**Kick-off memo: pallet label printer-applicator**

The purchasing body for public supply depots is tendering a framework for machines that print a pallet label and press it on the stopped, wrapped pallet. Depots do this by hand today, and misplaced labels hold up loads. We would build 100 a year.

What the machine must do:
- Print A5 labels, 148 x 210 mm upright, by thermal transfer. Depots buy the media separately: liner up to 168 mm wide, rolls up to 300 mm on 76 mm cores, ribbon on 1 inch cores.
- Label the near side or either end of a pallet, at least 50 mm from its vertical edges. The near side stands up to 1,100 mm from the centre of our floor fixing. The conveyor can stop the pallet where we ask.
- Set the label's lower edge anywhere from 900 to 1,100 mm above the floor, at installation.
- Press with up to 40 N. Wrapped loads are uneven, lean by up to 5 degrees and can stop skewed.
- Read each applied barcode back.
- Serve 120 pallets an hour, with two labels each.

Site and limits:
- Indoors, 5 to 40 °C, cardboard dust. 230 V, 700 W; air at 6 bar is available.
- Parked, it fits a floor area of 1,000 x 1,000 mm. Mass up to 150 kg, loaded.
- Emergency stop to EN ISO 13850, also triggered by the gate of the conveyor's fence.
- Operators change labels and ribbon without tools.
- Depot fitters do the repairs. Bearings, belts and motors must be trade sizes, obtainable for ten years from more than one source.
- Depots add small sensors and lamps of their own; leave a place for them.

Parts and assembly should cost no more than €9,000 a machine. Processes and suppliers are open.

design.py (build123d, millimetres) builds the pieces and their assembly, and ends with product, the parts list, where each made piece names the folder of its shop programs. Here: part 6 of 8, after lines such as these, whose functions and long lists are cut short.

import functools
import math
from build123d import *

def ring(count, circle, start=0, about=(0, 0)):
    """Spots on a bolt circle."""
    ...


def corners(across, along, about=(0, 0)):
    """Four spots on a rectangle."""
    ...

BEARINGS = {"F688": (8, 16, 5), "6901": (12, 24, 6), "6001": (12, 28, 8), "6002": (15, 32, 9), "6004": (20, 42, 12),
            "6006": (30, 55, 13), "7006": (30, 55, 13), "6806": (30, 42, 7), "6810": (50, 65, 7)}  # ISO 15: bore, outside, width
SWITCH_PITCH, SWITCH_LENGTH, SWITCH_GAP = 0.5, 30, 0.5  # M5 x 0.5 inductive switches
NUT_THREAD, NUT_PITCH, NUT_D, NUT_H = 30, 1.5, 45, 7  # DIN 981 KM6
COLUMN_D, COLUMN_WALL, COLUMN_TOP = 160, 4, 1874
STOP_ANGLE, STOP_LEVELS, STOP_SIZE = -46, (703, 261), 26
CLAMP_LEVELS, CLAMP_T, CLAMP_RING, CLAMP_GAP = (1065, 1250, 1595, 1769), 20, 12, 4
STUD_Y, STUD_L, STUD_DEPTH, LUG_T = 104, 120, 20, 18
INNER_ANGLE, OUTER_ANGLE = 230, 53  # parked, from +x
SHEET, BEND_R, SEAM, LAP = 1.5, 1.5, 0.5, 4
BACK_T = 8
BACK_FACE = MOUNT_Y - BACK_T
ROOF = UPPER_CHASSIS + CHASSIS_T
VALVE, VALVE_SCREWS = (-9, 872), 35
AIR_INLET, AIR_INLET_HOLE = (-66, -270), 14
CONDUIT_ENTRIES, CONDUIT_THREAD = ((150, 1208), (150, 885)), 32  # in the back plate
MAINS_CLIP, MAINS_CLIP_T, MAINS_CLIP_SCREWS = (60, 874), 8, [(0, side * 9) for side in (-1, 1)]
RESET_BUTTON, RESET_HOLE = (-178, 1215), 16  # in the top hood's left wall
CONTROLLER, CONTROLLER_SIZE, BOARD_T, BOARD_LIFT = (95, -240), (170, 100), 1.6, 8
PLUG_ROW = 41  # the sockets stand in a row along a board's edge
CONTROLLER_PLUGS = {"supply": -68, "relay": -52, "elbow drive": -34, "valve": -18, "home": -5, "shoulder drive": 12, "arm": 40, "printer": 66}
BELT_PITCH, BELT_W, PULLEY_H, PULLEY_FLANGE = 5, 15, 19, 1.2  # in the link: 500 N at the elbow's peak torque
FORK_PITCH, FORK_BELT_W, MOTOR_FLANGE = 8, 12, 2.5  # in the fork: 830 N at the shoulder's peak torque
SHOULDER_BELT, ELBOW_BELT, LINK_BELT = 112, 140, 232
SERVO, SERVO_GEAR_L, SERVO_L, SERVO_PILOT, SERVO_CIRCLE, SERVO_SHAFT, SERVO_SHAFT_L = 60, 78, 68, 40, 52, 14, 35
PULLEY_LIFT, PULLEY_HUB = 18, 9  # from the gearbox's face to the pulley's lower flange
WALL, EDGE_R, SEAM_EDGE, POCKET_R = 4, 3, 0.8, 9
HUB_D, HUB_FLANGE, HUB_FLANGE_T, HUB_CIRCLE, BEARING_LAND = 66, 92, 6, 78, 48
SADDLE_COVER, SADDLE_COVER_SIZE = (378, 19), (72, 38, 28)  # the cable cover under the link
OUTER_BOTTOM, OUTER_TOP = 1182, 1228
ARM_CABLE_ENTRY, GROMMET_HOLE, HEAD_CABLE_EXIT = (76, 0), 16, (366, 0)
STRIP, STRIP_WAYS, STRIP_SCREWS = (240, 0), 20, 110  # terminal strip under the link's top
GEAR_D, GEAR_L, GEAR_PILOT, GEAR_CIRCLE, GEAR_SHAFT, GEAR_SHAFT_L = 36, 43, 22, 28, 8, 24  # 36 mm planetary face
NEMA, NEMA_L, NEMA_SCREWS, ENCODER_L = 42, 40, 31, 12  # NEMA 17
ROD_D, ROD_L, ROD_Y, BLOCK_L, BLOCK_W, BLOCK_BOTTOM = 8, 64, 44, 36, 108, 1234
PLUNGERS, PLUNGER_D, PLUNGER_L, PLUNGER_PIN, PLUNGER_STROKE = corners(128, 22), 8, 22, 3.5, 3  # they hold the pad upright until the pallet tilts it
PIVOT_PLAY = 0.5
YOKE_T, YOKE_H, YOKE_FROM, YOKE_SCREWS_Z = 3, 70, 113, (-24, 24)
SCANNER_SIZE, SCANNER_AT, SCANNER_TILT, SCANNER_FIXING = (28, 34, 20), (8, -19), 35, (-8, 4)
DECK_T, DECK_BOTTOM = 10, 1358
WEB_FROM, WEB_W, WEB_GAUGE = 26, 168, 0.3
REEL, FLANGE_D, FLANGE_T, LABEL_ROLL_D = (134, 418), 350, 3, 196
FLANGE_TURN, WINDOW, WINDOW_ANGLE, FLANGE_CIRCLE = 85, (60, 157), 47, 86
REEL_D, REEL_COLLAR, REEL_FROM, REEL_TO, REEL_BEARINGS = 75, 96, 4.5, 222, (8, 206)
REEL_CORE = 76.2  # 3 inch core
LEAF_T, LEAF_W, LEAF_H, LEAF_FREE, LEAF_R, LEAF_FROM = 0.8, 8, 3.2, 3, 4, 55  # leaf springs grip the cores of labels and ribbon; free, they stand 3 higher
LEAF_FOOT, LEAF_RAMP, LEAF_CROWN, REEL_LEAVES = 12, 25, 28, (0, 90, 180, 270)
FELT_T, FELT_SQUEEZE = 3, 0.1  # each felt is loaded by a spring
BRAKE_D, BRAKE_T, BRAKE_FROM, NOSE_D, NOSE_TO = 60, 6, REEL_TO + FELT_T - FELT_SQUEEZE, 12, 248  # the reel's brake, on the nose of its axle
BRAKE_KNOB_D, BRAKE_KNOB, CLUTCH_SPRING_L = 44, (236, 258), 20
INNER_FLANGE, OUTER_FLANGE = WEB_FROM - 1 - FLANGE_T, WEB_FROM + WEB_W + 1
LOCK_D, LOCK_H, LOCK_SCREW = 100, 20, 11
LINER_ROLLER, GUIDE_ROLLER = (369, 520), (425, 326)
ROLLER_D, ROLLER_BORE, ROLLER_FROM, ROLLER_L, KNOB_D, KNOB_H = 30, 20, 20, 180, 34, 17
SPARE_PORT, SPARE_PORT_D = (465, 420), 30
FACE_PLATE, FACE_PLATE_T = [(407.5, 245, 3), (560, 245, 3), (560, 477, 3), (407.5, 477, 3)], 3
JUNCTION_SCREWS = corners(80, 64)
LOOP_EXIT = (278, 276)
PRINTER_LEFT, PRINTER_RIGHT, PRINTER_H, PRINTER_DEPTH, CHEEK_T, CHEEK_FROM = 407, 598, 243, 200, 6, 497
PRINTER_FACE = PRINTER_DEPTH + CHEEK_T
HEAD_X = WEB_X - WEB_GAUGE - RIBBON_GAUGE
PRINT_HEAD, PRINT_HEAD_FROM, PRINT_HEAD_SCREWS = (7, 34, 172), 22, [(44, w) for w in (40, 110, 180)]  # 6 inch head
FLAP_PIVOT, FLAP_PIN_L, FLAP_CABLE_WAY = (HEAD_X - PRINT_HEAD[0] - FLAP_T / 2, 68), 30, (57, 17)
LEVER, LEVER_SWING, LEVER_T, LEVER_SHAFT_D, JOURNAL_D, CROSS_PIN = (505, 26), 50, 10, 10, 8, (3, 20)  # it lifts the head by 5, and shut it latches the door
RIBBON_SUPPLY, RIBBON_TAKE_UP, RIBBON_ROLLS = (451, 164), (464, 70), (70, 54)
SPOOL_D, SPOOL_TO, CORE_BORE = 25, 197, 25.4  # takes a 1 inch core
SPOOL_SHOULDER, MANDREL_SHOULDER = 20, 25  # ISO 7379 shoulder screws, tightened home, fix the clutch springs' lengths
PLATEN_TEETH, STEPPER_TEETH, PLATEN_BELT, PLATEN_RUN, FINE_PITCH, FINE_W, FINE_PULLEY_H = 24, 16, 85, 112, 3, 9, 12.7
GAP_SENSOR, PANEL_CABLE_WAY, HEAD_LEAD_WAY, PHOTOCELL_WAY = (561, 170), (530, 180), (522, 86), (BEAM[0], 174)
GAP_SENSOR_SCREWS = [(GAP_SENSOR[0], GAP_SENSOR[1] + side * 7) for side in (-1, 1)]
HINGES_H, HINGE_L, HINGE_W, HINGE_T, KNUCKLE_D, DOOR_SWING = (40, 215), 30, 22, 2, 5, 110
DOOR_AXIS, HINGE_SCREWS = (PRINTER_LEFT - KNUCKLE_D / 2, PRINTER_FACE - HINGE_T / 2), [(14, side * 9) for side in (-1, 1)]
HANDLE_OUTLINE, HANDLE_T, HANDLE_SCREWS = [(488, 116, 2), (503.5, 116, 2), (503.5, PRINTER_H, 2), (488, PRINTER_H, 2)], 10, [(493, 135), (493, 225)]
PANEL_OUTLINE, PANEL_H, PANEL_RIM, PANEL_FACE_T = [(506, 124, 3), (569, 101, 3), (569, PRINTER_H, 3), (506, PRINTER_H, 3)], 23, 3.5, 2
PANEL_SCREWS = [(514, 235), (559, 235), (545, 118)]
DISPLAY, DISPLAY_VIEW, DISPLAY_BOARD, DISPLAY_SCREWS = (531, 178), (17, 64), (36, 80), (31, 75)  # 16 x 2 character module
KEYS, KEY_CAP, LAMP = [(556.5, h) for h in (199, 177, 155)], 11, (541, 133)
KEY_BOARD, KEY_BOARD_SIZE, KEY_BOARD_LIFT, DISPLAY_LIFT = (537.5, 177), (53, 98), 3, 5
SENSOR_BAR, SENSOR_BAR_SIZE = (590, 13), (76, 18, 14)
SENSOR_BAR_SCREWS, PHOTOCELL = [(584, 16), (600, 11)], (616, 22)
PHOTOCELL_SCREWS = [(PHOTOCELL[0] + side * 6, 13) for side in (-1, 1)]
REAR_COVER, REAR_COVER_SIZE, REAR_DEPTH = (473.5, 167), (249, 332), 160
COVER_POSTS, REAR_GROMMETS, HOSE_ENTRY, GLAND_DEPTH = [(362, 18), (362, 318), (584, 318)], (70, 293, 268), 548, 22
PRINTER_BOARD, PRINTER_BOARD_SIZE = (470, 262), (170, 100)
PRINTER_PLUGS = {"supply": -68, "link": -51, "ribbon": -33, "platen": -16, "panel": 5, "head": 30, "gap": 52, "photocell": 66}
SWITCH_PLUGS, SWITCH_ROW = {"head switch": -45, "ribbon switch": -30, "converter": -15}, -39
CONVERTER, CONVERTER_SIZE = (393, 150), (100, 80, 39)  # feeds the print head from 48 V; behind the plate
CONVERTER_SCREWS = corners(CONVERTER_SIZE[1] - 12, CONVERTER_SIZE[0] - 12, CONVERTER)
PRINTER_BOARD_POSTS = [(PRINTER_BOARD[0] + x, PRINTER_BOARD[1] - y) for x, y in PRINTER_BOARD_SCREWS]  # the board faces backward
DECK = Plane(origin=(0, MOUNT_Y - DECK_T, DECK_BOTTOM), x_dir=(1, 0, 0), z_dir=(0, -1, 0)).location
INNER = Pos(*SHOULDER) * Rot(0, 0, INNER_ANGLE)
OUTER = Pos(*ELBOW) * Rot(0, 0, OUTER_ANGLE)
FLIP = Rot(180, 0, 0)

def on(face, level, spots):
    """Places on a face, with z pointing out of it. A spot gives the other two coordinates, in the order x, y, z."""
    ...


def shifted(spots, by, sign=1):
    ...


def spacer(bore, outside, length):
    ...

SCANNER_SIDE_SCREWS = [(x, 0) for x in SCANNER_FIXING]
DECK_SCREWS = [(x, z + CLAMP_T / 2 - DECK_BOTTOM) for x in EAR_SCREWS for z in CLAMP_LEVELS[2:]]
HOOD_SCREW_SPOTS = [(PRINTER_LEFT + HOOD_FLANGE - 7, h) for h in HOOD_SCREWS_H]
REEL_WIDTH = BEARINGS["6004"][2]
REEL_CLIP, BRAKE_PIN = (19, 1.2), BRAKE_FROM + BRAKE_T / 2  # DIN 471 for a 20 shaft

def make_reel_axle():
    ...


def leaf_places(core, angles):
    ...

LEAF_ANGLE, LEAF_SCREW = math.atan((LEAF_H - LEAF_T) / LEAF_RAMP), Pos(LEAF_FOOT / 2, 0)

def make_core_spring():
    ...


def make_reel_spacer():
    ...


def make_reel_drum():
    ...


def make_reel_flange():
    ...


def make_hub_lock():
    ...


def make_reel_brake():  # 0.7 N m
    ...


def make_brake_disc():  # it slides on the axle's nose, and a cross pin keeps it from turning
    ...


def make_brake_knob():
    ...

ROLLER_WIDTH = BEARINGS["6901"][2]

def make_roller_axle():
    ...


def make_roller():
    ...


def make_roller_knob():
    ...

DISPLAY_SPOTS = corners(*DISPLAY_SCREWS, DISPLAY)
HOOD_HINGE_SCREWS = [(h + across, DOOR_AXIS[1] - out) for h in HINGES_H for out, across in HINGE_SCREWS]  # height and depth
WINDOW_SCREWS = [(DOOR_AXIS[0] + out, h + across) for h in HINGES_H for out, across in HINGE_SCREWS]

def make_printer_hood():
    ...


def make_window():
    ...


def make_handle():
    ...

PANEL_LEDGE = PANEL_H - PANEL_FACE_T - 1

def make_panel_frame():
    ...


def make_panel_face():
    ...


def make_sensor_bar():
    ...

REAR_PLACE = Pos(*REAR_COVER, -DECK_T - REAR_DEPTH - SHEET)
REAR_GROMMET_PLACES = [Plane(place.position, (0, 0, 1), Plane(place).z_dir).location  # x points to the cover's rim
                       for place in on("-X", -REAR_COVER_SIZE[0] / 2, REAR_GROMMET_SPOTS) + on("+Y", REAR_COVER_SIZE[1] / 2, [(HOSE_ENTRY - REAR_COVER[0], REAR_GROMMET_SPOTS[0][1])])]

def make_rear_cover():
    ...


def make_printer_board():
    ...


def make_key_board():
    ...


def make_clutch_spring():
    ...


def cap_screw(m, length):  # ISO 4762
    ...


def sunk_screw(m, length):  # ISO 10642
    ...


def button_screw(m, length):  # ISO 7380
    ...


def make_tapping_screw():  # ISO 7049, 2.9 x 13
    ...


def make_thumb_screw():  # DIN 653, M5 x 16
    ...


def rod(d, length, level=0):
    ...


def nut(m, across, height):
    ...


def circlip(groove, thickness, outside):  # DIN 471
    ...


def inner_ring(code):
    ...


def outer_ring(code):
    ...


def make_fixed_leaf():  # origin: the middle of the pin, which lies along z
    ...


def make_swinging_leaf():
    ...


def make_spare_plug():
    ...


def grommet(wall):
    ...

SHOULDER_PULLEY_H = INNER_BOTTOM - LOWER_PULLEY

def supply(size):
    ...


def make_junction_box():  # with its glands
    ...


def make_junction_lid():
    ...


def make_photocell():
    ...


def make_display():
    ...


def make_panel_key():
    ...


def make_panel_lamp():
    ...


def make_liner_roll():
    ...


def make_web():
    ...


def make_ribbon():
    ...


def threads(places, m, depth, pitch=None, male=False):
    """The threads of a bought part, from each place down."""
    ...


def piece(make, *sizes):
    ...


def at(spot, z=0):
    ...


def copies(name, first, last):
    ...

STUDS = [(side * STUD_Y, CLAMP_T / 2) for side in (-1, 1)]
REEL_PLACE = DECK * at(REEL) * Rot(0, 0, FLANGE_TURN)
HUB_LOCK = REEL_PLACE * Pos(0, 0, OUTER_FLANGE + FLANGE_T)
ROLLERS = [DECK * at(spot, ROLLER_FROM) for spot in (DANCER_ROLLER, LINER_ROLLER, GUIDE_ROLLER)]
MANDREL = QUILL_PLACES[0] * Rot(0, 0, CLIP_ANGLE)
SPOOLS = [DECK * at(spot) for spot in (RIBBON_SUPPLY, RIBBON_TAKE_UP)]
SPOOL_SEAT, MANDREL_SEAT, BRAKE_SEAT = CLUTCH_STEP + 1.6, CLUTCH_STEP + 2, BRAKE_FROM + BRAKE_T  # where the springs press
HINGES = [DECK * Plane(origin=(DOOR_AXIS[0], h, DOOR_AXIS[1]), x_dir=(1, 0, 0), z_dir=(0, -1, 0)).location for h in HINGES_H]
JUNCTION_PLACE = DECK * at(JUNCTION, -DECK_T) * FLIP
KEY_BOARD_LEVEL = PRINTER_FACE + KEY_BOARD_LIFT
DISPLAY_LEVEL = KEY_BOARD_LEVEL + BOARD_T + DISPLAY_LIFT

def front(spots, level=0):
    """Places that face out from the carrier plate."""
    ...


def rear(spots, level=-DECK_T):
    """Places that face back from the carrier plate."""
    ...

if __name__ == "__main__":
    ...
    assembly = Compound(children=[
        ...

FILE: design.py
        ROLLERS[1] * Pos(0, 0, ROLLER_L - ROLLER_WIDTH) * outer_ring("6901"),  # Bearing 6901 outer ring-4
        ROLLERS[1] * Pos(0, 0, ROLLER_L) * piece(make_roller_knob),  # Roller knob-2
        ROLLERS[1] * Pos(0, 0, ROLLER_L + KNOB_H - 5) * button_screw(6, 25),  # Button screw M6x25-2
        ROLLERS[2] * Pos(0, 0, ROLLER_WIDTH) * piece(make_roller_axle),  # Roller axle-3
        ROLLERS[2] * inner_ring("6901"),  # Bearing 6901 inner ring-5
        ROLLERS[2] * outer_ring("6901"),  # Bearing 6901 outer ring-5
        ROLLERS[2] * piece(make_roller),  # Roller-3
        ROLLERS[2] * Pos(0, 0, ROLLER_L - ROLLER_WIDTH) * inner_ring("6901"),  # Bearing 6901 inner ring-6
        ROLLERS[2] * Pos(0, 0, ROLLER_L - ROLLER_WIDTH) * outer_ring("6901"),  # Bearing 6901 outer ring-6
        ROLLERS[2] * Pos(0, 0, ROLLER_L) * piece(make_roller_knob),  # Roller knob-3
        ROLLERS[2] * Pos(0, 0, ROLLER_L + KNOB_H - 5) * button_screw(6, 25),  # Button screw M6x25-3
        *[p * sunk_screw(6, 40) for p in rear([LINER_ROLLER, GUIDE_ROLLER])],  # Sunk screw M6x40
        REEL_PLACE * piece(make_reel_axle),  # Reel axle-1
        REEL_PLACE * Pos(0, 0, REEL_BEARINGS[0]) * inner_ring("6004"),  # Bearing 6004 inner ring-1
        REEL_PLACE * Pos(0, 0, REEL_BEARINGS[0]) * outer_ring("6004"),  # Bearing 6004 outer ring-1
        REEL_PLACE * piece(make_reel_spacer),  # Reel spacer-1
        rear([REEL])[0] * sunk_screw(10, 30),  # Sunk screw M10x30-1
        DECK * at(SPARE_PORT, FACE_PLATE_T) * piece(make_spare_plug),  # Spare plug-1
        # behind the carrier plate
        DECK * at(LOOP_EXIT) * piece(grommet, DECK_T),  # Plate grommet-1
        JUNCTION_PLACE * piece(make_junction_box),  # Junction box-1
        *[JUNCTION_PLACE * p * cap_screw(4, 12) for p in on("+Z", 3, JUNCTION_SCREWS)],  # Cap screw M4x12
        JUNCTION_PLACE * piece(make_junction_lid),  # Junction lid-1
        rear([CONVERTER])[0] * Rot(0, 0, -90) * piece(supply, CONVERTER_SIZE),  # Head converter-1
        *[p * button_screw(4, 8) for p in rear(CONVERTER_SCREWS, -DECK_T - 1.5)],  # Button screw M4x8
        *[p * piece(spacer, 3.2, 6, BOARD_LIFT) for p in rear(PRINTER_BOARD_POSTS)],  # Board spacer
        rear([PRINTER_BOARD], -DECK_T - BOARD_LIFT)[0] * piece(make_printer_board),  # Printer board-1
        *[p * cap_screw(3, 16) for p in rear(PRINTER_BOARD_POSTS, -DECK_T - BOARD_LIFT - BOARD_T)],  # Cap screw M3x16
        DECK * REAR_PLACE * piece(make_rear_cover),  # Rear cover-1
        *[DECK * REAR_PLACE * p * piece(grommet, SHEET) for p in REAR_GROMMET_PLACES],  # Sheet grommet
        *[p * button_screw(5, 12) for p in rear(COVER_POSTS, -DECK_T - REAR_DEPTH - SHEET)],  # Button screw M5x12
        # printer's front
        DECK * piece(make_printer_hood),  # Printer hood-1

        *[p * button_screw(4, 10) for p in front(HOOD_SCREW_SPOTS, SHEET)],  # Button screw M4x10
        *[p * piece(spacer, 2.7, 4.5, KEY_BOARD_LIFT) for p in front(DISPLAY_SPOTS, PRINTER_FACE)],  # Key board spacer
        DECK * at(KEY_BOARD, KEY_BOARD_LEVEL) * piece(make_key_board),  # Key board-1
        *[p * piece(make_panel_key) for p in front(KEYS, KEY_BOARD_LEVEL + BOARD_T)],  # Panel key
        DECK * at(LAMP, KEY_BOARD_LEVEL + BOARD_T) * piece(make_panel_lamp),  # Panel lamp-1
        *[p * piece(spacer, 2.7, 4.5, DISPLAY_LIFT) for p in front(DISPLAY_SPOTS, KEY_BOARD_LEVEL + BOARD_T)],  # Display spacer
        DECK * at(DISPLAY, DISPLAY_LEVEL) * piece(make_display),  # Display-1
        *[p * cap_screw(2.5, 16) for p in front(DISPLAY_SPOTS, DISPLAY_LEVEL + BOARD_T)],  # Cap screw M2.5x16
        DECK * Pos(0, 0, PRINTER_FACE) * piece(make_panel_frame),  # Panel frame-1
        DECK * Pos(0, 0, PRINTER_FACE + PANEL_LEDGE) * piece(make_panel_face),  # Panel face-1
        *[p * button_screw(3, 30) for p in front(PANEL_SCREWS, PRINTER_FACE + PANEL_LEDGE + PANEL_FACE_T)],  # Button screw M3x30
        DECK * at(SENSOR_BAR, PRINTER_FACE) * piece(make_sensor_bar),  # Sensor bar-1
        *[p * cap_screw(3, 12) for p in front(SENSOR_BAR_SCREWS, PRINTER_FACE + 7)],  # Cap screw M3x12
        DECK * at(PHOTOCELL, PRINTER_FACE + SENSOR_BAR_SIZE[2]) * piece(make_photocell),  # Photocell-1
        *[p * cap_screw(3, 20) for p in front(PHOTOCELL_SCREWS, PRINTER_FACE + SENSOR_BAR_SIZE[2] + 12)],  # Cap screw M3x20
        *[p * sunk_screw(8, 25) for p in front(DECK_SCREWS)],  # Sunk screw M8x25
        # reel, labels and ribbon
        REEL_PLACE * piece(make_reel_drum),  # Reel drum-1
        REEL_PLACE * Pos(0, 0, REEL_BEARINGS[1]) * inner_ring("6004"),  # Bearing 6004 inner ring-2
        REEL_PLACE * Pos(0, 0, REEL_BEARINGS[1]) * outer_ring("6004"),  # Bearing 6004 outer ring-2
        REEL_PLACE * Pos(0, 0, REEL_BEARINGS[1] + REEL_WIDTH) * piece(circlip, *REEL_CLIP, 24),  # Reel circlip-1
        REEL_PLACE * on("+X", -CROSS_PIN[1] / 2, [(0, BRAKE_PIN)])[0] * piece(rod, *CROSS_PIN),  # Cross pin-3
        REEL_PLACE * Pos(0, 0, BRAKE_FROM) * piece(make_brake_disc),  # Brake disc-1
        REEL_PLACE * Pos(0, 0, BRAKE_FROM - FELT_T) * piece(make_reel_brake),  # Reel brake-1
        REEL_PLACE * Pos(0, 0, BRAKE_SEAT) * piece(make_clutch_spring),  # Clutch spring-2
        REEL_PLACE * piece(make_brake_knob),  # Brake knob-1
        REEL_PLACE * Pos(0, 0, BRAKE_KNOB[1]) * button_screw(6, 20),  # Button screw M6x20-1
        REEL_PLACE * Pos(0, 0, INNER_FLANGE) * piece(make_reel_flange),  # Reel flange-1
        *[REEL_PLACE * p * sunk_screw(3, 12) for p in on("+Z", INNER_FLANGE + FLANGE_T, ring(3, FLANGE_CIRCLE))],  # Sunk screw M3x12
        *[REEL_PLACE * p * piece(make_core_spring) for p in leaf_places(REEL_CORE, REEL_LEAVES)],  # Core spring
        *[REEL_PLACE * p * LEAF_SCREW * Pos(0, 0, LEAF_T) * button_screw(3, 8) for p in leaf_places(REEL_CORE, REEL_LEAVES)],  # Button screw M3x8
        REEL_PLACE * Pos(0, 0, WEB_FROM) * piece(spacer, REEL_CORE, LABEL_ROLL_D, WEB_W),  # Label roll-1
        HUB_LOCK * piece(make_hub_lock),  # Hub lock-1
        HUB_LOCK * FLIP * piece(make_reel_flange),  # Reel flange-2
        *[HUB_LOCK * p * sunk_screw(3, 12) for p in on("-Z", -FLANGE_T, ring(3, FLANGE_CIRCLE))],  # Sunk screw M3x12
        HUB_LOCK * on("-X", -REEL_D / 2 - 16, [(0, LOCK_SCREW)])[0] * piece(make_thumb_screw),  # Thumb screw-1
        MANDREL * Pos(0, 0, WEB_FROM) * piece(make_liner_roll),  # Liner roll-1
        SPOOLS[0] * Pos(0, 0, WEB_FROM) * piece(spacer, CORE_BORE, RIBBON_ROLLS[0], WEB_W),  # Ribbon roll-1
        SPOOLS[1] * Pos(0, 0, WEB_FROM) * piece(spacer, CORE_BORE, RIBBON_ROLLS[1], WEB_W),  # Used ribbon-1
        DECK * piece(make_ribbon),  # Ribbon-1
        DECK * piece(make_web),  # Web-1
        DECK * Pos(0, 0, PRINTER_FACE) * piece(make_window),  # Window-1
        DECK * Pos(0, 0, PRINTER_FACE + CHEEK_T) * piece(make_handle),  # Handle-1
        *[p * piece(make_tapping_screw) for p in rear(HANDLE_SCREWS, PRINTER_FACE)],  # Tapping screw
        *[p * piece(make_fixed_leaf) for p in HINGES],  # Fixed leaf
        *[p * piece(make_swinging_leaf) for p in HINGES],  # Swinging leaf
        *[DECK * p * button_screw(3, 8) for p in on("-X", PRINTER_LEFT - HINGE_T, HOOD_HINGE_SCREWS)],  # Button screw M3x8
        *[DECK * p * piece(nut, 3, 5.5, 2.4) for p in on("+X", PRINTER_LEFT + SHEET, HOOD_HINGE_SCREWS)],  # Nut M3
        *[p * button_screw(3, 8) for p in front(WINDOW_SCREWS, PRINTER_FACE + CHEEK_T)],  # Button screw M3x8
    ])

    def made(name, material, finish, **more):
        return {name: {"folder": name.lower().replace(" ", "_"), "material": material, "finish": finish, **more}}

    def bought(name, sold_as, material=None, finish=None, grams=None, **more):
        return {name: {"bought": sold_as, **{k: v for k, v in (("material", material), ("finish", finish), ("grams", grams)) if v}, **more}}

    def spot(frame, x=0, y=0, z=0):
        return tuple((frame * Pos(x, y, z)).position)

    def via(body, frame, point, way):
        return [body, spot(frame, *point), tuple((frame * Pos(*way)).position - frame.position)]

    def along(frame, way):
        return tuple(round(v, 4) for v in (frame * Pos(*way)).position - frame.position)

    def cable(d, finish, *through):
        return {"d": d, "finish": finish, "through": list(through)}

    def lead(d, finish, body, frame, *points):
        """A cable that stays on one body: point, direction, point, direction and so on."""
        return cable(d, finish, *[via(body, frame, point, way) for point, way in zip(points[::2], points[1::2])])

    def socket(name):
        return (CONTROLLER[0] + CONTROLLER_PLUGS[name], CONTROLLER[1] + PLUG_ROW, ROOF + BOARD_LIFT + BOARD_T), Z

    def printer_socket(name):
        x, y = (PRINTER_PLUGS[name], PLUG_ROW) if name in PRINTER_PLUGS else (SWITCH_PLUGS[name], SWITCH_ROW)
        return (PRINTER_BOARD[0] + x, PRINTER_BOARD[1] - y, -DECK_T - BOARD_LIFT - BOARD_T), Z

    def head_lead(d, finish, side, *points):
        """A lead from the print head's inner end, through the flap and the carrier plate, and on by points and directions."""
        h, w = FLAP_CABLE_WAY
        return cable(d, finish, via("head flap", DECK, (HEAD_X - 3.5, 45 + 2 * side, WEB_FROM - 2), ZN), via("head flap", DECK, (FLAP_PIVOT[0], h, w + side), XN),
                     *[via("carriage", DECK, (HEAD_LEAD_WAY[0] + side, HEAD_LEAD_WAY[1], level), ZN) for level in (2, -12)],
                     *[via("carriage", DECK, point, way) for point, way in zip(points[::2], points[1::2])])

    def hinge(name, base, moves, place, axis, **more):
        return {"name": name, "type": "hinge", "on": base, "moves": moves, "at": place, "axis": axis, **more}

    ALLOY = "alloy steel 42CrMo4"
    ALU, SOFT_ALU, STAINLESS, TURNED_STAINLESS, ACETAL = "aluminium 6061-T6", "aluminium 5052-H32", "stainless steel 304", "stainless steel 303", "acetal (POM)"
    ARM_GREY, BOX_GREY, BRIGHT, BLACK, GREY, WHITE = "#a8a4a6 paint", "#c6c9cf paint", "aluminium", "black plastic", "grey plastic", "#e2e6f2 paint"
    SCREW_STANDARDS = {"Cap": "ISO4762", "Sunk": "ISO10642", "Button": "ISO7380", "Set": "ISO4026"}
    SCREWS = ["Button screw M3x5", "Button screw M3x8", "Button screw M3x10", "Button screw M3x30", "Button screw M4x8", "Button screw M4x10", "Button screw M4x12",
              "Button screw M4x16", "Button screw M5x10", "Button screw M5x12", "Button screw M6x12", "Button screw M6x20", "Button screw M6x25",
              "Cap screw M2.5x16", "Cap screw M3x8", "Cap screw M3x12", "Cap screw M3x16", "Cap screw M3x20", "Cap screw M3x40", "Cap screw M4x10",
              "Cap screw M4x12", "Cap screw M4x16", "Cap screw M4x20", "Cap screw M4x25", "Cap screw M4x30", "Cap screw M5x8", "Cap screw M5x16", "Cap screw M5x20",
              "Cap screw M6x10", "Cap screw M6x20", "Cap screw M6x30", "Cap screw M6x35", "Set screw M3x4", "Set screw M4x5", "Set screw M4x6", "Set screw M5x6",
              "Set screw M5x12", "Set screw M12x12", "Sunk screw M3x10", "Sunk screw M3x12", "Sunk screw M3x16", "Sunk screw M4x12", "Sunk screw M4x16",
              "Sunk screw M4x20", "Sunk screw M5x16", "Sunk screw M5x20", "Sunk screw M5x45", "Sunk screw M6x25", "Sunk screw M6x30", "Sunk screw M6x40",
              "Sunk screw M8x25", "Sunk screw M10x30"]
    BEARING_NAMES = {"F688": ("flanged shielded ball bearing F688ZZ, 8 x 16 x 5", 4.5),
                     "6006": ("sealed ball bearing 6006-2RS, 30 x 55 x 13", 116), "7006": ("sealed angular contact ball bearing 7006, 30 x 55 x 13", 115),
                     "6806": ("sealed ball bearing 6806-2RS, 30 x 42 x 7", 26), "6810": ("sealed ball bearing 6810-2RS, 50 x 65 x 7", 51)}
    SERVO_NAME = "servo gear motor 200 W 48 V, 0.64 N m, with encoder and planetary gearbox 50 to 1, output bearings for 1100 N"
    FORK_BELT_NAME = "8M, carbon cord"
    WRIST_NAME = "NEMA 17 stepper gear motor 0.42 N m, with encoder and planetary gearbox 10 to 1"
    REWIND_NAME, RIBBON_NAME = "DC gear motor 24 V with planetary gearbox, 36 mm, 110 rpm, 1.5 N m", "DC gear motor 24 V with planetary gearbox, 36 mm, 300 rpm, 0.5 N m"
    STEPPER_NAME, FAN_NAME = "hybrid stepper motor, NEMA 17, 48 long, 0.55 N m, 1.7 A", "high-pressure axial fan with brushless motor, 80 x 80 x 20, 24 V, 6 W, with finger guard"
    STOP_NAME, JUNCTION_NAME = "emergency stop button 22 mm, twist release, 2 NC", "junction box 100 x 84 x 83 with snap lid, terminals and glands"
    PLUNGER_NAME = "spring plunger M8 x 22, pin, socket, steel, heavy spring 22 to 65 N, with thread lock"
    HINGE_NAME = "corner hinge 30 x 22 x 2, stainless, stops at 110 degrees"
    GEAR_THREADS = threads(on("+Z", 0, ring(4, GEAR_CIRCLE, 45)), 3, 8)
    ORIGIN, WORLD, UPWARD, OUTWARD = [Pos()], Pos(), (0, 0, 1), (0, -1, 0)
    X, Y, Z, XN, YN, ZN = (1, 0, 0), (0, 1, 0), (0, 0, 1), (-1, 0, 0), (0, -1, 0), (0, 0, -1)
    LOWEST = STOP_LEVELS[0] + STOP_SIZE / 2 - CLAMP_LEVELS[0]
    HIGHEST = COLUMN_TOP - CLAMP_LEVELS[-1] - CLAMP_T
    STRAIGHT = OUTER_ANGLE  # the wrist's value at which the pad looks along the outer link

    UPPER_RUN = [["carriage", *point] for point in (((150, -62, 1236), Z), ((150, -62, 1285), Z), ((121, -58, 1450), Z), ((136, -60, 1570), (0.35, 0, 1)), ((203, -62, 1653), X))]
    LOWER_RUN = [["stand", (440, -42, 20), XN], ["stand", (260, -42, 34), XN], ["stand", (94, -42, 190), Z], ["stand", (94, -42, 560), Z], ["carriage", (118, -55, 740), (0.35, -0.1, 1)], ["carriage", (150, -62, 857), Z]]
    ELBOW_RUN = [via("inner link", INNER, (SADDLE_COVER[0] + 36, SADDLE_COVER[1], 1036.5), X), via("inner link", INNER, (496, 3, 1036), (1, -0.5, 0.25)), via("inner link", INNER, (519, -45, 1125), Z),
                 via("inner link", INNER, (502, -43, 1216), (-0.4, 0.2, 1)), via("outer link", OUTER, (22, 12, 1260), (1, -0.3, 0.1)),
                 via("outer link", OUTER, (*ARM_CABLE_ENTRY, OUTER_TOP), ZN), via("outer link", OUTER, (115, 0, 1194), X), via("outer link", OUTER, (STRIP[0] - 45, 0, 1213), X)]
    MAINS_RUN = [["stand", (490, -42, 27), XN], *LOWER_RUN, *[["carriage", *point] for point in (((146, -95, 885), YN), ((146, -132, 885), YN), ((120, -158, 874), XN),
                                                                                                 ((MAINS_CLIP[0], BACK_FACE - 3.5, MAINS_CLIP[1]), XN))]]
    LINE_RUN = [["stand", (470, -100, 10), XN], ["stand", (455, -70, 14), (-1, 2, 0)], *LOWER_RUN[1:], *[["carriage", *point] for point in (((150, -95, 892), YN), ((150, -132, 892), YN), ((122, -165, 945), (-0.3, -0.3, 1)))]]

    product = {
        "name": "Pallet labeller with folding arm",
        "yearly": 100,
        "pieces": {
            **made("Foot", "mild steel S235", "grey paint"), **made("Gusset", "mild steel S235", "grey paint"),
            **made("Column", STAINLESS, "brushed steel"), **made("Column cap", STAINLESS, "brushed steel"), **made("Stop block", ALU, "black anodised"),
            **made("Saddle", ALU, BRIGHT, threads=threads(on("-X", CLAMP_GAP / 2, STUDS), 10, STUD_DEPTH + 3)), **made("Strap", ALU, BRIGHT), **made("Tie bar", ALU, BRIGHT),
            **made("Back plate", ALU, BRIGHT), **made("Lower chassis", ALU, BOX_GREY), **made("Upper chassis", ALU, BOX_GREY),
            **made("Lower housing", ALU, ARM_GREY), **made("Upper housing", ALU, ARM_GREY), **made("Fork web", ALU, ARM_GREY), **made("Side plate", ALU, BOX_GREY),
            **made("Stop arm", ALU, ARM_GREY), **made("Pillar", ALU, BRIGHT), **made("Motor post", ALU, BRIGHT), **made("Motor plate", ALU, BRIGHT),
            **made("Top hood", "steel DC01", BOX_GREY), **made("Middle cover", "steel DC01", BOX_GREY), **made("Bottom hood", "steel DC01", BOX_GREY),
            **made("Spindle", "steel C45", "steel"), **made("Spindle cap", ALU, BRIGHT), **made("Shoulder hub", ALU, BRIGHT), **made("Elbow sleeve", ALU, BRIGHT),
            **made("Shoulder spacer", "steel C45", "steel"), **made("Sleeve spacer", "steel C45", "steel"), **made("Shim ring", STAINLESS, "steel"), **made("Hub spacer", "steel C45", "steel"),
            **made("Lower shell", ALU, ARM_GREY), **made("Upper shell", ALU, ARM_GREY), **made("Idler post", ALU, BRIGHT), **made("Idler roller", ALU, BRIGHT), **made("Cable cover", "PA12", "#8c8684 plastic"),
            **made("Elbow pin", "steel C45", "steel"), **made("Long elbow spacer", ALU, BRIGHT), **made("Short elbow spacer", ALU, BRIGHT),
            **made("Elbow drum", ALU, ARM_GREY), **made("Elbow seal", "felt", "black felt"), **made("Wrist seal", "felt", "black felt"),
            **made("Outer link", ALU, ARM_GREY), **made("Link cover", SOFT_ALU, ARM_GREY), **made("Elbow lid", SOFT_ALU, ARM_GREY),
            **made("Wrist post", ALU, BRIGHT), **made("Wrist spacer", ALU, BRIGHT), **made("Wrist drum", ALU, ARM_GREY), **made("Head arm", ALU, ARM_GREY), **made("Cable hood", "PA12", "#8c8684 plastic"),
            **made("Guide block", ALU, "#8f8888 anodised"), **made("Pad carrier", ALU, "black anodised"), **made("Plenum", ALU, "#6f6a6c anodised"),
            **made("Pad face", ALU, BRIGHT), **made("Yoke plate", STAINLESS, "steel"), **made("Scanner shelf", STAINLESS, "steel"),
            **made("Pad foam", "foam", "light grey foam"), **made("Scanner cradle", "PA12", "#8a8280 plastic"),
            **made("Pad spring", STAINLESS, "steel"), **made("Head spring", STAINLESS, "steel"), **made("Dancer spring", STAINLESS, "steel"),
            **made("Carrier plate", ALU, BRIGHT), **made("Upright", "aluminium 6063-T6", BRIGHT),
            **made("Reel axle", "steel C45", "steel"), **made("Reel spacer", "steel C45", "steel"), **made("Reel drum", ACETAL, BLACK), **made("Reel flange", SOFT_ALU, WHITE),
            **made("Hub lock", ACETAL, BLACK), **made("Reel brake", "felt", "grey felt"), **made("Ribbon brake", "felt", "grey felt"), **made("Rewind felt", "felt", "grey felt"),
            **made("Brake disc", ALU, "black anodised"), **made("Brake knob", ACETAL, BLACK), **made("Core spring", "stainless spring steel 301", "steel", flexible=True),
            **made("Clutch spring", STAINLESS, "steel"), **made("Spool spring", STAINLESS, "steel"), **made("Takeup shaft", ALLOY, "steel"), **made("Ribbon axle", TURNED_STAINLESS, "steel"),
            **made("Dancer arm", ALU, BRIGHT), **made("Dancer shaft", ALLOY, "steel"), **made("Spring seat", ALU, BRIGHT),
            **made("Roller axle", ALLOY, "steel"), **made("Roller foot", ALU, BRIGHT), **made("Roller", ALU, BRIGHT), **made("Roller knob", ACETAL, BLACK),
            **made("Quill", ALU, BRIGHT), **made("Quill shaft", ALLOY, "steel"), **made("Quill collar", ALU, BRIGHT), **made("Motor adapter", ALU, BRIGHT),
            **made("Mandrel", ALU, "black anodised"), **made("Liner clip", STAINLESS, "steel"), **made("Rewind disc", SOFT_ALU, WHITE),
            **made("Ribbon spool", ALU, BRIGHT), **made("Guide rod", TURNED_STAINLESS, "steel"), **made("Cover post", ALU, BRIGHT),
            **made("Platen shaft", TURNED_STAINLESS, "steel"), **made("Platen sleeve", "silicone", "black rubber"), **made("Nip roller", TURNED_STAINLESS, "steel"),
            **made("Peel bar", ALU, "dark grey anodised"), **made("Head flap", ALU, BRIGHT), **made("Bridge", ALU, BRIGHT), **made("Air tube", STAINLESS, "steel"),
            **made("Inner nip arm", STAINLESS, "steel"), **made("Outer nip arm", STAINLESS, "steel"), **made("Nip bar", TURNED_STAINLESS, "steel"), **made("Nip spring", "spring steel", "blackened steel"),
            **made("Lift arm", ALU, BRIGHT), **made("Lever cam", ACETAL, BLACK), **made("Lever shaft", TURNED_STAINLESS, "steel"), **made("Head lever", "PETG", "#4a1fa0 plastic"),
            **made("Platen beam", ALU, BRIGHT), **made("Head cheek", ALU, BRIGHT), **made("Platen cheek", ALU, BRIGHT), **made("Face plate", ALU, BRIGHT),
            **made("Cheek", ALU, BRIGHT), **made("Printer hood", SOFT_ALU, BOX_GREY), **made("Window", "acrylic", "#3c3a38 clear"), **made("Handle", "PETG", "#4a1fa0 plastic"),
            **made("Panel frame", "PETG", "#d8d8de plastic"), **made("Panel face", "acrylic", "#4b4a96 plastic"), **made("Sensor bar", ALU, "black anodised"), **made("Rear cover", SOFT_ALU, BOX_GREY),
            **made("Controller board", "FR4", "green"), **made("Printer board", "FR4", "green"), **made("Key board", "FR4", "green"),

            **{name: {"bought": f"{SCREW_STANDARDS[name.split()[0]]} {name.split()[-1]}"} for name in SCREWS},
            **{f"Bearing {code} {side} ring": {"bought": BEARING_NAMES[code][0], "material": "bearing steel", "finish": "ground steel", "grams": BEARING_NAMES[code][1] * share}
               if code in BEARING_NAMES else {"bought": f"BEARING {code}"} for code in BEARINGS for side, share in (("inner", 0.35), ("outer", 0.65))},
            **bought("Stud", "ROD M10x120"), **bought("Washer M10", "ISO7089 M10"), **bought("Nut M10", "ISO4032 M10"), **bought("Washer M3", "ISO7089 M3"), **bought("Nut M5", "ISO4032 M5"),
            **bought("Washer M5", "ISO7089 M5"), **bought("Washer M6", "ISO7089 M6"), **bought("Nut M3", "ISO4032 M3"), **bought("Nut M4", "ISO4032 M4"),
            **bought("Earth lock washer", "serrated lock washer DIN 6798 A 5.3", "steel", "zinc steel", 0.3), **bought("Earth lug", "ring terminal for the earth wire, M5, 2.5 mm2", "copper", "tin", 1.6),
            **bought("Mains plug", "mains plug IEC 60309, 230 V 16 A", "pa6", "blue plastic", 130),
            **bought("Line plug", "circular cable plug M12 A, 12 pins, straight, 30 V, 1.5 A", "pa6", BLACK, 22),
            **bought("Dowel", "ISO2338 4x16"), **bought("Contact pin", "ISO2338 6x50"), **bought("Flap pin", "ISO2338 6x30"), **bought("Tapping screw", "TAPPING 2.9x13"),
            **bought("Diamond pin", "diamond locating pin, hardened, shank 5 m6 x 10, head 3.96 x 6", "hardened steel", "ground steel", 1.9),
            **bought("Nip pin", "ISO2338 6x10"), **bought("Peel pin", "ISO2338 2x10"), **bought("Cross pin", "ISO2338 3x20"),
            **bought("Fixed leaf", HINGE_NAME, "stainless steel", "steel", 13), **bought("Swinging leaf", HINGE_NAME, "stainless steel", "steel", 11, threads=threads(on("+Y", HINGE_T / 2, HINGE_SCREWS), 3, HINGE_T)),
            **bought("Large washer M5", "large washer ISO7093 M5, 15 x 1", "steel", "zinc steel", 1.2), **bought("Large washer M6", "large washer ISO7093 M6, 18 x 1.6", "steel", "zinc steel", 2.8),
            **bought("Spool washer", "NYLON M6"), **bought("Mandrel washer", "NYLON M10"), **bought("Key", "parallel key DIN 6885 A 8 x 7 x 18", "steel C45", "steel", 7),
            **bought("Circlip", "shaft circlip DIN 471 50 x 2", "spring steel", "blackened steel", 10, flexible=True),
            **bought("Reel circlip", "shaft circlip DIN 471 20 x 1.2", "spring steel", "blackened steel", 1.3, flexible=True),
            **bought("Spool bush", "plain bush 8 x 10 x 10, plastic", "acetal", "dark grey plastic", 0.4), **bought("Mandrel bush", "plain bush 12 x 14 x 15, plastic", "acetal", "dark grey plastic", 0.9),
            **bought("Locknut", "self-locking bearing nut KM6, M30 x 1.5", "steel", "steel", 43, threads=threads(on("+Z", NUT_H, [(0, 0)]), NUT_THREAD, NUT_H, NUT_PITCH)),
            **bought("Pad rod", "linear shaft 8 h6 x 64, hardened, M6 stud and M4 thread", "hardened steel", "ground steel", 27, threads=threads([Pos(0, 0, -ROD_L)], 6, 11, male=True) + threads(ORIGIN, 4, 10)),
            **bought("Ball bush", "linear ball bush LM8S, 8 x 15 x 17, 176 N", "steel", "ground steel", 11), **bought("Large washer M4", "large washer ISO7093 M4, 12 x 1", "steel", "zinc steel", 0.8),
            **bought("Pad pivot", "shoulder screw 6 x 4, M5", "steel", "blackened steel", 5, threads=threads([Pos(0, 0, -YOKE_T - 2 * PIVOT_PLAY)], 5, 9.5, male=True)),
            **bought("Spool screw", "shoulder screw 6 x 20, M5", "steel", "blackened steel", 8, threads=threads([Pos(0, 0, -SPOOL_SHOULDER)], 5, 9.5, male=True)),
            **bought("Mandrel screw", "shoulder screw 10 x 25, M8", "steel", "blackened steel", 28, threads=threads([Pos(0, 0, -MANDREL_SHOULDER)], 8, 13, male=True)),
            **bought("Plunger body", PLUNGER_NAME, "steel", "blackened steel", 5.4, threads=threads(ORIGIN, PLUNGER_D, PLUNGER_L, male=True)), **bought("Plunger pin", PLUNGER_NAME, "hardened steel", "steel", 0.5),
            **bought("Thumb screw", "knurled thumb screw M5 x 16, low, head 20 x 4", "steel", "blackened steel", 12, threads=threads(ORIGIN, 5, 16, male=True)),
            **bought("Bush 8", "flanged plain bush 8 x 10 x 6, flange 15, plastic", "acetal", "dark grey plastic", 0.4),
            **bought("Bush 6", "flanged plain bush 6 x 8 x 6, flange 12, plastic", "acetal", "dark grey plastic", 0.3),
            **bought("Board spacer", "spacer sleeve 3.2 x 6 x 8", "pa6", "white plastic", 0.2), **bought("Stepper spacer", "spacer sleeve 3.2 x 6 x 25", "aluminium", BRIGHT, 1.4),
            **bought("Key board spacer", "spacer sleeve 2.7 x 4.5 x 3", "pa6", "white plastic", 0.05), **bought("Display spacer", "spacer sleeve 2.7 x 4.5 x 5", "pa6", "white plastic", 0.06),
            **bought("Port plug", "rubber blanking plug 12", "rubber", "black rubber", 1.3), **bought("Spare plug", "hole plug 30", "ldpe", BLACK, 3), **bought("Elbow plug", "rubber end cap 55", "rubber", "grey rubber", 14),
            **{name: {"bought": f"rubber grommet 11 x 16, for a wall of {wall}", "material": "rubber", "finish": "black rubber", "grams": 2}
               for name, wall in (("Sheet grommet", SHEET), ("Link grommet", WALL), ("Plate grommet", DECK_T))},
            **bought("Shoulder buffer", "rubber buffer 20 x 30, M6", "rubber", "black rubber", 18, threads=threads(ORIGIN, 6, 10, male=True)),
            **bought("Elbow stop sleeve", "rubber sleeve 8 x 12 x 11", "rubber", "black rubber", 0.9), **bought("Wrist stop sleeve", "rubber sleeve 4 x 8 x 10", "rubber", "black rubber", 0.5),
            **bought("Fork diamond pin", "diamond locating pin, hardened, shank 5 m6 x 8, head 3.96 x 32", "hardened steel", "ground steel", 3),
            **bought("Fork dowel", "ISO2338 4x40"), **bought("Elbow stop pin", "ISO2338 8x24"),
            **bought("Pad buffer", "rubber buffer 15 x 13, M4", "rubber", "black rubber", 6, threads=threads(ORIGIN, 4, 10, male=True)),

            **bought("Shoulder pulley", "timing pulley 8M, 38 teeth, 12 mm belt, no flanges, bore 66", "aluminium", BRIGHT, 180, threads=threads(on("+Z", SHOULDER_PULLEY_H, ring(6, HUB_CIRCLE)), 5, 12)),
            **bought("Upper pulley", "timing pulley 8M, 38 teeth, 12 mm belt, no flanges, bore 48", "aluminium", BRIGHT, 235),
            **bought("Sleeve pulley", "timing pulley 5M, 50 teeth, 15 mm belt, bore 48", "aluminium", BRIGHT, 140),
            **bought("Elbow pulley", "timing pulley 5M, 50 teeth, 15 mm belt, bore 30, keyway", "aluminium", BRIGHT, 200),
            **bought("Motor pulley", "timing pulley 8M, 22 teeth, 12 mm belt, bore 14, keyway", "steel", "blackened steel", 340, threads=threads(on("+X", 13.5, [(0, -PULLEY_HUB / 2)]), 4, 6.5)),
            **bought("Platen pulley", "timing pulley HTD 3M, 24 teeth, 9 mm belt, bore 8", "aluminium", BRIGHT, 15, threads=threads(on("+X", 8.5, [(0, FINE_PULLEY_H + 3.5)]), 3, 4.5)),
            **bought("Stepper pulley", "timing pulley HTD 3M, 16 teeth, 9 mm belt, bore 5", "aluminium", BRIGHT, 8, threads=threads(on("+X", 7, [(0, FINE_PULLEY_H + 3.5)]), 3, 4.5)),
            **{name: {"bought": f"timing belt {kind}, {width} wide, endless, {teeth * pitch} long, {teeth} teeth", "material": "rubber", "finish": "black rubber", "grams": round(teeth * pitch * width * pitch / 1250, 1)}
               for name, kind, teeth, pitch, width in (("Shoulder belt", FORK_BELT_NAME, SHOULDER_BELT, FORK_PITCH, FORK_BELT_W), ("Elbow belt", FORK_BELT_NAME, ELBOW_BELT, FORK_PITCH, FORK_BELT_W),
                                                       ("Link belt", "5M GT3, high torque", LINK_BELT, BELT_PITCH, BELT_W), ("Platen belt", "HTD 3M", PLATEN_BELT, FINE_PITCH, FINE_W))},
            **bought("Servo case", SERVO_NAME, "aluminium", "black paint", 2050, threads=threads(on("+Z", 0, ring(4, SERVO_CIRCLE, 45)), 5, 12)), **bought("Servo shaft", SERVO_NAME, "steel", "steel", 68),
            **bought("Wrist motor case", WRIST_NAME, "steel", "black paint", 520, threads=GEAR_THREADS), **bought("Wrist motor shaft", WRIST_NAME, "steel", "steel", 15),
            **bought("Rewind motor case", REWIND_NAME, "steel", "zinc steel", 395, threads=GEAR_THREADS), **bought("Rewind motor shaft", REWIND_NAME, "steel", "steel", 15),
            **bought("Ribbon motor case", RIBBON_NAME, "steel", "zinc steel", 370, threads=GEAR_THREADS), **bought("Ribbon motor shaft", RIBBON_NAME, "steel", "steel", 15),
            **bought("Stepper case", STEPPER_NAME, "steel", "black paint", 350, threads=threads(on("+Z", 0, corners(NEMA_SCREWS, NEMA_SCREWS)), 3, 5.5)), **bought("Stepper shaft", STEPPER_NAME, "steel", "steel", 6),
            **bought("Fan frame", FAN_NAME, "pbt", BLACK, 42), **bought("Fan rotor", FAN_NAME, "pbt", BLACK, 30),

            **bought("Supply 48 V", "enclosed power supply 48 V 500 W, 10.5 A, 232 x 81 x 31, with corner feet", "aluminium", BRIGHT, 1000),
            **bought("Head converter", "DC converter 48 V to 24 V, 25 A, with input fuse and remote off, 100 x 80 x 39", "aluminium", BRIGHT, 480),
            **bought("Reset button", "push button 16 mm, momentary, flush, 24 V", "stainless steel", "steel", 14, threads=threads(ORIGIN, RESET_HOLE, 15, 1, True)),
            **bought("Reset button nut", "lock nut M16 x 1", "brass", "nickel", 2, threads=threads([Pos(0, 0, 3)], RESET_HOLE, 3, 1)),
            **bought("Supply 24 V", "enclosed power supply 24 V 150 W, 6.5 A, 159 x 97 x 30, with corner feet", "aluminium", BRIGHT, 480),
            **bought("Servo drive", "servo drive 48 V, 7 A, 20 A peak, with brake chopper and two-channel safe torque off", "aluminium", "black paint", 280),
            **bought("Din rail", "mounting rail EN 60715, 35 x 7.5, 50 long", "steel", "zinc steel", 17),
            **bought("Circuit breaker", "circuit breaker 2 poles, 250 V, C6", "pa6", "light grey plastic", 220), **bought("Safety relay", "safety relay 24 V, two channels, monitored reset, 2 instant and 2 delayed contacts, 6 A", "pa6", "yellow plastic", 180),
            **bought("Main switch", "rocker switch 2 poles, 250 V 16 A", "pa6", BLACK, 14),
            **bought("Stop button", STOP_NAME, "pa6", BLACK, 14, threads=threads(ORIGIN, 22, 13, 1.5, True)), **bought("Stop mushroom", STOP_NAME, "pa6", "red plastic", 14),
            **bought("Stop button nut", STOP_NAME, "pa6", "grey plastic", 4, threads=threads([Pos(0, 0, 6)], 22, 6, 1.5)), **bought("Stop contacts", STOP_NAME, "pa6", "grey plastic", 28),
            **bought("Conduit elbow", "conduit elbow M32", "pa6", BLACK, 60, threads=threads(ORIGIN, CONDUIT_THREAD, BACK_T + 8, 1.5, True)),
            **bought("Conduit nut", "lock nut M32 x 1.5", "pa6", BLACK, 4, threads=threads([Pos(0, 0, 6)], CONDUIT_THREAD, 6, 1.5)),
            **bought("Elbow gland", "right-angle cable gland M12", "pa6", "light grey plastic", 7, threads=threads(ORIGIN, 12, 6, 1.5, True)),
            **bought("Junction box", JUNCTION_NAME, "pa6", BLACK, 210), **bought("Junction lid", JUNCTION_NAME, "pa6", BLACK, 40),
            **bought("Cable clip", "nylon P-clip 11 mm, M4", "pa6", BLACK, 2), **bought("Mains clip", "cord grip saddle for 8 mm cord, two M4 screws", "pa6", BLACK, 1.5), **bought("Terminal strip", "terminal strip, 20 ways, 40 spring clamps", "pa6", "grey plastic", 55),
            **bought("Air valve", "pneumatic solenoid valve 3/2, G1/8, 24 V DC, closed at rest, with push-in fittings", "aluminium", BRIGHT, 125, threads=threads(on("-Z", 0, [(side * VALVE_SCREWS / 2, 0) for side in (-1, 1)]), 3, 10)),
            **bought("Air inlet", "push-in bulkhead union 6 mm", "pbt", "blue plastic", 14, threads=threads(ORIGIN, AIR_INLET_HOLE, 14, 1, True)),
            **bought("Air inlet nut", "lock nut M14 x 1", "brass", "nickel", 4, threads=threads([Pos(0, 0, 4)], AIR_INLET_HOLE, 4, 1)), **bought("Air throttle", "push-in flow control valve 6 mm, in line, with needle screw", "pbt", "blue plastic", 9),
            **bought("Inductive switch", "inductive proximity switch M5 x 0.5, for all metals, flush, range 1 mm, 24 V, PNP", "stainless steel", "steel", 6, threads=threads(ORIGIN, 5, SWITCH_LENGTH, SWITCH_PITCH, True)),
            **bought("Switch nut", "lock nut M5 x 0.5, 7 across flats", "brass", "nickel", 0.5, threads=threads([Pos(0, 0, 2.5)], 5, 2.5, SWITCH_PITCH)),
            **bought("Scanner", "miniature barcode imager 24 V 3 W, RS-232", "aluminium", "black paint", 45, threads=threads(on("-Y", -SCANNER_SIZE[1] / 2, SCANNER_SIDE_SCREWS), 3, 6.5)),
            **bought("Photocell", "photoelectric sensor 24 V, red light", "abs", "light grey plastic", 15),
            **bought("Gap sensor", "reflective label gap sensor 24 V", "abs", BLACK, 18, threads=threads(on("-Z", 0, shifted(GAP_SENSOR_SCREWS, GAP_SENSOR, -1)), 3, 8)),
            **bought("Print head", "thermal print head, 168 mm, 300 dpi, 24 V", "aluminium", "dark grey anodised", 130,
                     threads=threads(on("-X", -PRINT_HEAD[0], shifted(PRINT_HEAD_SCREWS, (PRINT_HEAD_FROM, 0), -1)), 3, 5)),
            **bought("Display", "character LCD module 1602, 16 x 2, 80 x 36, 5 V, with serial backpack", "glass", "#a6f01c, lit", 33),
            **bought("Panel key", "tact switch 6 x 6 with a square cap 11 x 11", "pa6", "white plastic", 1.5), **bought("Panel lamp", "LED 3 mm green, on a spacer", "epoxy", "light green, lit", 0.3),
            **bought("Label roll", "roll of A5 labels on a 76 mm core", "paper", "#efd27a paper", 4300, prop=True), **bought("Liner roll", "used liner", "paper", "#efd27a paper", 2200, prop=True),
            **bought("Web", "label web", "paper", "#e6e59a paper", 55, prop=True, flexible=True),
            **bought("Ribbon roll", "thermal transfer ribbon on a 1 inch core", "pet", "#4a3a20 plastic", 650, prop=True), **bought("Used ribbon", "used ribbon on a 1 inch core", "pet", "#4a3a20 plastic", 300, prop=True),

            **bought("Ribbon", "ribbon web", "pet", BLACK, 1, prop=True, flexible=True),
        },
        "bodies": {
            "stand": ["Foot-1", "Column-1", *copies("Gusset", 1, 4), "Column cap-1", *copies("Stop block", 1, 2), *copies("Cap screw M6x30", 1, 2), "Mains plug-1",
                "Line plug-1"],
            "carriage": [*copies("Saddle", 1, 4), *copies("Stud", 1, 8), *copies("Strap", 1, 4), *copies("Washer M10", 1, 8), *copies("Nut M10", 1, 8), "Tie bar-1",
                *copies("Cap screw M6x35", 1, 4), "Back plate-1", "Supply 48 V-1", *copies("Button screw M4x8", 1, 24), *copies("Button screw M4x8", 27, 30),
                *copies("Conduit elbow", 1, 2), *copies("Conduit nut", 1, 2), *copies("Din rail", 1, 2), "Circuit breaker-1", *copies("Earth lock washer", 1, 5),
                *copies("Earth lug", 1, 5), *copies("Cap screw M5x8", 1, 3), "Mains clip-1", *copies("Button screw M4x16", 1, 2), *copies("Sunk screw M8x25", 1, 10),
                *copies("Servo drive", 1, 2), *copies("Cap screw M4x10", 1, 6), "Lower chassis-1", "Lower housing-1", *copies("Sunk screw M5x20", 1, 36), "Fork web-1",
                *copies("Sunk screw M5x45", 1, 6), *copies("Shoulder buffer", 1, 2), *copies("Fork dowel", 1, 2), *copies("Fork diamond pin", 1, 2), "Stop arm-1", *copies("Sunk screw M6x25", 1, 2),
                "Side plate-1", *copies("Sunk screw M4x20", 1, 5), *copies("Sunk screw M4x20", 7, 17), "Pillar-1", "Spindle-1", *copies("Spindle cap", 1, 2),
                "Inductive switch-1", *copies("Inductive switch", 5, 6), "Switch nut-1", *copies("Switch nut", 5, 6), "Cable clip-1", *copies("Button screw M4x10", 1, 4),
                *copies("Servo case", 1, 2), *copies("Motor plate", 1, 2), *copies("Sunk screw M5x16", 1, 16), *copies("Washer M5", 1, 8), *copies("Cap screw M5x16", 1, 8),
                *copies("Bearing 7006 inner ring", 1, 2), "Hub spacer-1", "Shoulder spacer-1", *copies("Bearing 6806 inner ring", 1, 2), "Sleeve spacer-1", "Shoulder belt-1",
                "Shim ring-1", "Locknut-2", "Upper housing-1", *copies("Motor post", 1, 4), "Upper chassis-1", "Elbow belt-1", *copies("Port plug", 1, 2), "Supply 24 V-1",
                "Safety relay-1", *copies("Board spacer", 1, 10), "Controller board-1", *copies("Cap screw M3x16", 1, 10), "Middle cover-1", "Bottom hood-1", "Air valve-1",
                *copies("Button screw M3x10", 1, 2), "Air inlet-1", "Air inlet nut-1", *copies("Button screw M5x10", 1, 2), *copies("Nut M5", 1, 2), "Main switch-1",
                *copies("Sheet grommet", 1, 6), "Top hood-1", "Stop button-1", "Stop mushroom-1", "Stop button nut-1", "Stop contacts-1", "Reset button-1",
                "Reset button nut-1", "Carrier plate-1", *copies("Cover post", 1, 3), "Upright-1", "Face plate-1", *copies("Sunk screw M4x12", 1, 4),
                *copies("Guide rod", 1, 6), "Bridge-1", *copies("Dowel", 4, 8), *copies("Diamond pin", 1, 4), "Platen beam-1", "Peel bar-1", *copies("Peel pin", 1, 2), "Gap sensor-1",
                *copies("Sunk screw M3x16", 1, 2), *copies("Bush 6", 1, 2), "Bush 6-5", *copies("Bush 8", 1, 2), *copies("Bearing F688 outer ring", 1, 2), "Nut M4-2",
                "Cap screw M4x30-7", "Nip spring-1", *copies("Head spring", 1, 2), *copies("Set screw M12x12", 1, 2), "Cheek-1", "Head cheek-1", "Platen cheek-1",
                "Sunk screw M4x16-1", "Air tube-1", *copies("Stepper spacer", 1, 4), "Stepper case-1", *copies("Washer M3", 1, 4), *copies("Cap screw M3x40", 1, 4),
                "Platen belt-1", "Air throttle-1", *copies("Quill", 1, 3), *copies("Bearing 6001 outer ring", 1, 6), "Rewind motor case-1", *copies("Motor adapter", 1, 2),
                *copies("Sunk screw M3x12", 11, 18), *copies("Cap screw M4x16", 5, 10), "Ribbon motor case-1", "Ribbon axle-1", "Ribbon brake-1", "Spool spring-1",
                "Spool screw-1", *copies("Cap screw M6x10", 1, 2), *copies("Roller foot", 1, 2), "Spring seat-1", "Dancer spring-1", *copies("Roller axle", 2, 3),
                *copies("Bearing 6901 inner ring", 3, 6), *copies("Roller knob", 2, 3), *copies("Button screw M6x25", 2, 3), *copies("Sunk screw M6x40", 1, 2), "Reel axle-1",
                *copies("Bearing 6004 inner ring", 1, 2), "Reel spacer-1", "Sunk screw M10x30-1", "Spare plug-1", "Plate grommet-1", "Junction box-1",
                *copies("Cap screw M4x12", 3, 6), "Junction lid-1", "Head converter-1", "Printer board-1", "Rear cover-1", *copies("Button screw M5x12", 2, 4),
                "Printer hood-1", *copies("Key board spacer", 1, 4), "Key board-1", *copies("Panel key", 1, 3), "Panel lamp-1", *copies("Display spacer", 1, 4), "Display-1",
                *copies("Cap screw M2.5x16", 1, 4), "Panel frame-1", "Panel face-1", *copies("Button screw M3x30", 1, 3), "Sensor bar-1", *copies("Cap screw M3x12", 6, 7),
                "Photocell-1", *copies("Cap screw M3x20", 1, 2), "Reel circlip-1", "Cross pin-3", "Brake disc-1", "Reel brake-1", "Clutch spring-2", "Brake knob-1",
                "Button screw M6x20-1", "Ribbon-1", "Web-1", *copies("Fixed leaf", 1, 2), *copies("Button screw M3x8", 15, 18), *copies("Nut M3", 1, 4)],
            "shoulder motor": ["Servo shaft-1", "Motor pulley-1", "Set screw M4x6-1"],
            "inner link": ["Lower shell-1", "Link grommet-1", "Shoulder hub-1", *copies("Bearing 7006 outer ring", 1, 2), "Shoulder pulley-1",
                *copies("Cap screw M5x20", 1, 6), *copies("Bearing 6006 outer ring", 1, 2), "Idler post-1", "Washer M6-1", "Cap screw M6x20-1",
                *copies("Bearing 6002 inner ring", 1, 2), "Large washer M6-1", "Button screw M6x12-1", "Link belt-1", *copies("Dowel", 1, 2), "Upper shell-1",
                "Inductive switch-2", "Switch nut-2", *copies("Cap screw M4x30", 1, 6), "Elbow stop pin-1", "Elbow stop sleeve-1", "Elbow seal-1", "Elbow plug-1",
                "Cable cover-1", *copies("Cap screw M4x12", 1, 2)],
            "elbow sleeve": ["Elbow sleeve-1", *copies("Bearing 6806 outer ring", 1, 2), "Sleeve pulley-1", *copies("Cap screw M4x25", 1, 8), "Upper pulley-1"],
            "outer link": [*copies("Bearing 6006 inner ring", 1, 2), "Elbow pin-1", "Long elbow spacer-1", *copies("Key", 1, 2), "Elbow pulley-1", "Short elbow spacer-1",
                "Elbow drum-1", "Locknut-1", "Outer link-1", "Wrist post-1", "Wrist motor case-1", *copies("Sunk screw M3x12", 1, 4), *copies("Cap screw M4x16", 1, 4),
                "Inductive switch-3", "Switch nut-3", "Terminal strip-1", *copies("Cap screw M3x8", 1, 2), "Link grommet-2", "Elbow gland-1", "Link cover-1",
                *copies("Button screw M3x8", 1, 6), *copies("Button screw M3x8", 9, 10), "Wrist seal-1", *copies("Bearing 6810 inner ring", 1, 2), "Wrist spacer-1",
                "Circlip-1", "Dowel-3", "Wrist stop sleeve-1", *copies("Cap screw M5x16", 9, 14), "Elbow lid-1"],
            "idler": ["Idler roller-1", *copies("Bearing 6002 outer ring", 1, 2)],
            "elbow motor": ["Servo shaft-2", "Motor pulley-2", "Set screw M4x6-2"],
            "head": ["Wrist motor shaft-1", "Wrist drum-1", *copies("Bearing 6810 outer ring", 1, 2), "Head arm-1", *copies("Cap screw M4x20", 1, 4), "Set screw M5x12-1",
                "Guide block-1", *copies("Ball bush", 1, 4), "Pad buffer-1", "Inductive switch-4", "Switch nut-4", "Port plug-3", *copies("Pad spring", 1, 2),
                *copies("Cap screw M5x20", 7, 10), "Cable hood-1", *copies("Cap screw M3x12", 1, 2)],
            "pad slide": ["Pad carrier-1", "Contact pin-1", *copies("Plunger body", 1, 4), *copies("Pad rod", 1, 2), *copies("Large washer M4", 1, 2),
                *copies("Button screw M4x8", 25, 26), *copies("Pad pivot", 1, 2)],
            "plunger 1": ["Plunger pin-1"],
            "plunger 2": ["Plunger pin-2"],
            "plunger 3": ["Plunger pin-3"],
            "plunger 4": ["Plunger pin-4"],
            "pad": ["Plenum-1", *copies("Fan frame", 1, 2), *copies("Cap screw M4x25", 9, 16), "Pad face-1", *copies("Sunk screw M3x12", 5, 10), "Pad foam-1",
                "Scanner cradle-1", "Scanner-1", *copies("Button screw M3x10", 3, 4), "Scanner shelf-1", *copies("Tapping screw", 1, 2), *copies("Button screw M3x8", 7, 8),
                *copies("Yoke plate", 1, 2), *copies("Sunk screw M3x10", 1, 4)],
            "lower fan": ["Fan rotor-1"],
            "upper fan": ["Fan rotor-2"],
            "platen": ["Platen shaft-1", "Platen sleeve-1", *copies("Bearing F688 inner ring", 1, 2), "Platen pulley-1", "Set screw M3x4-1"],
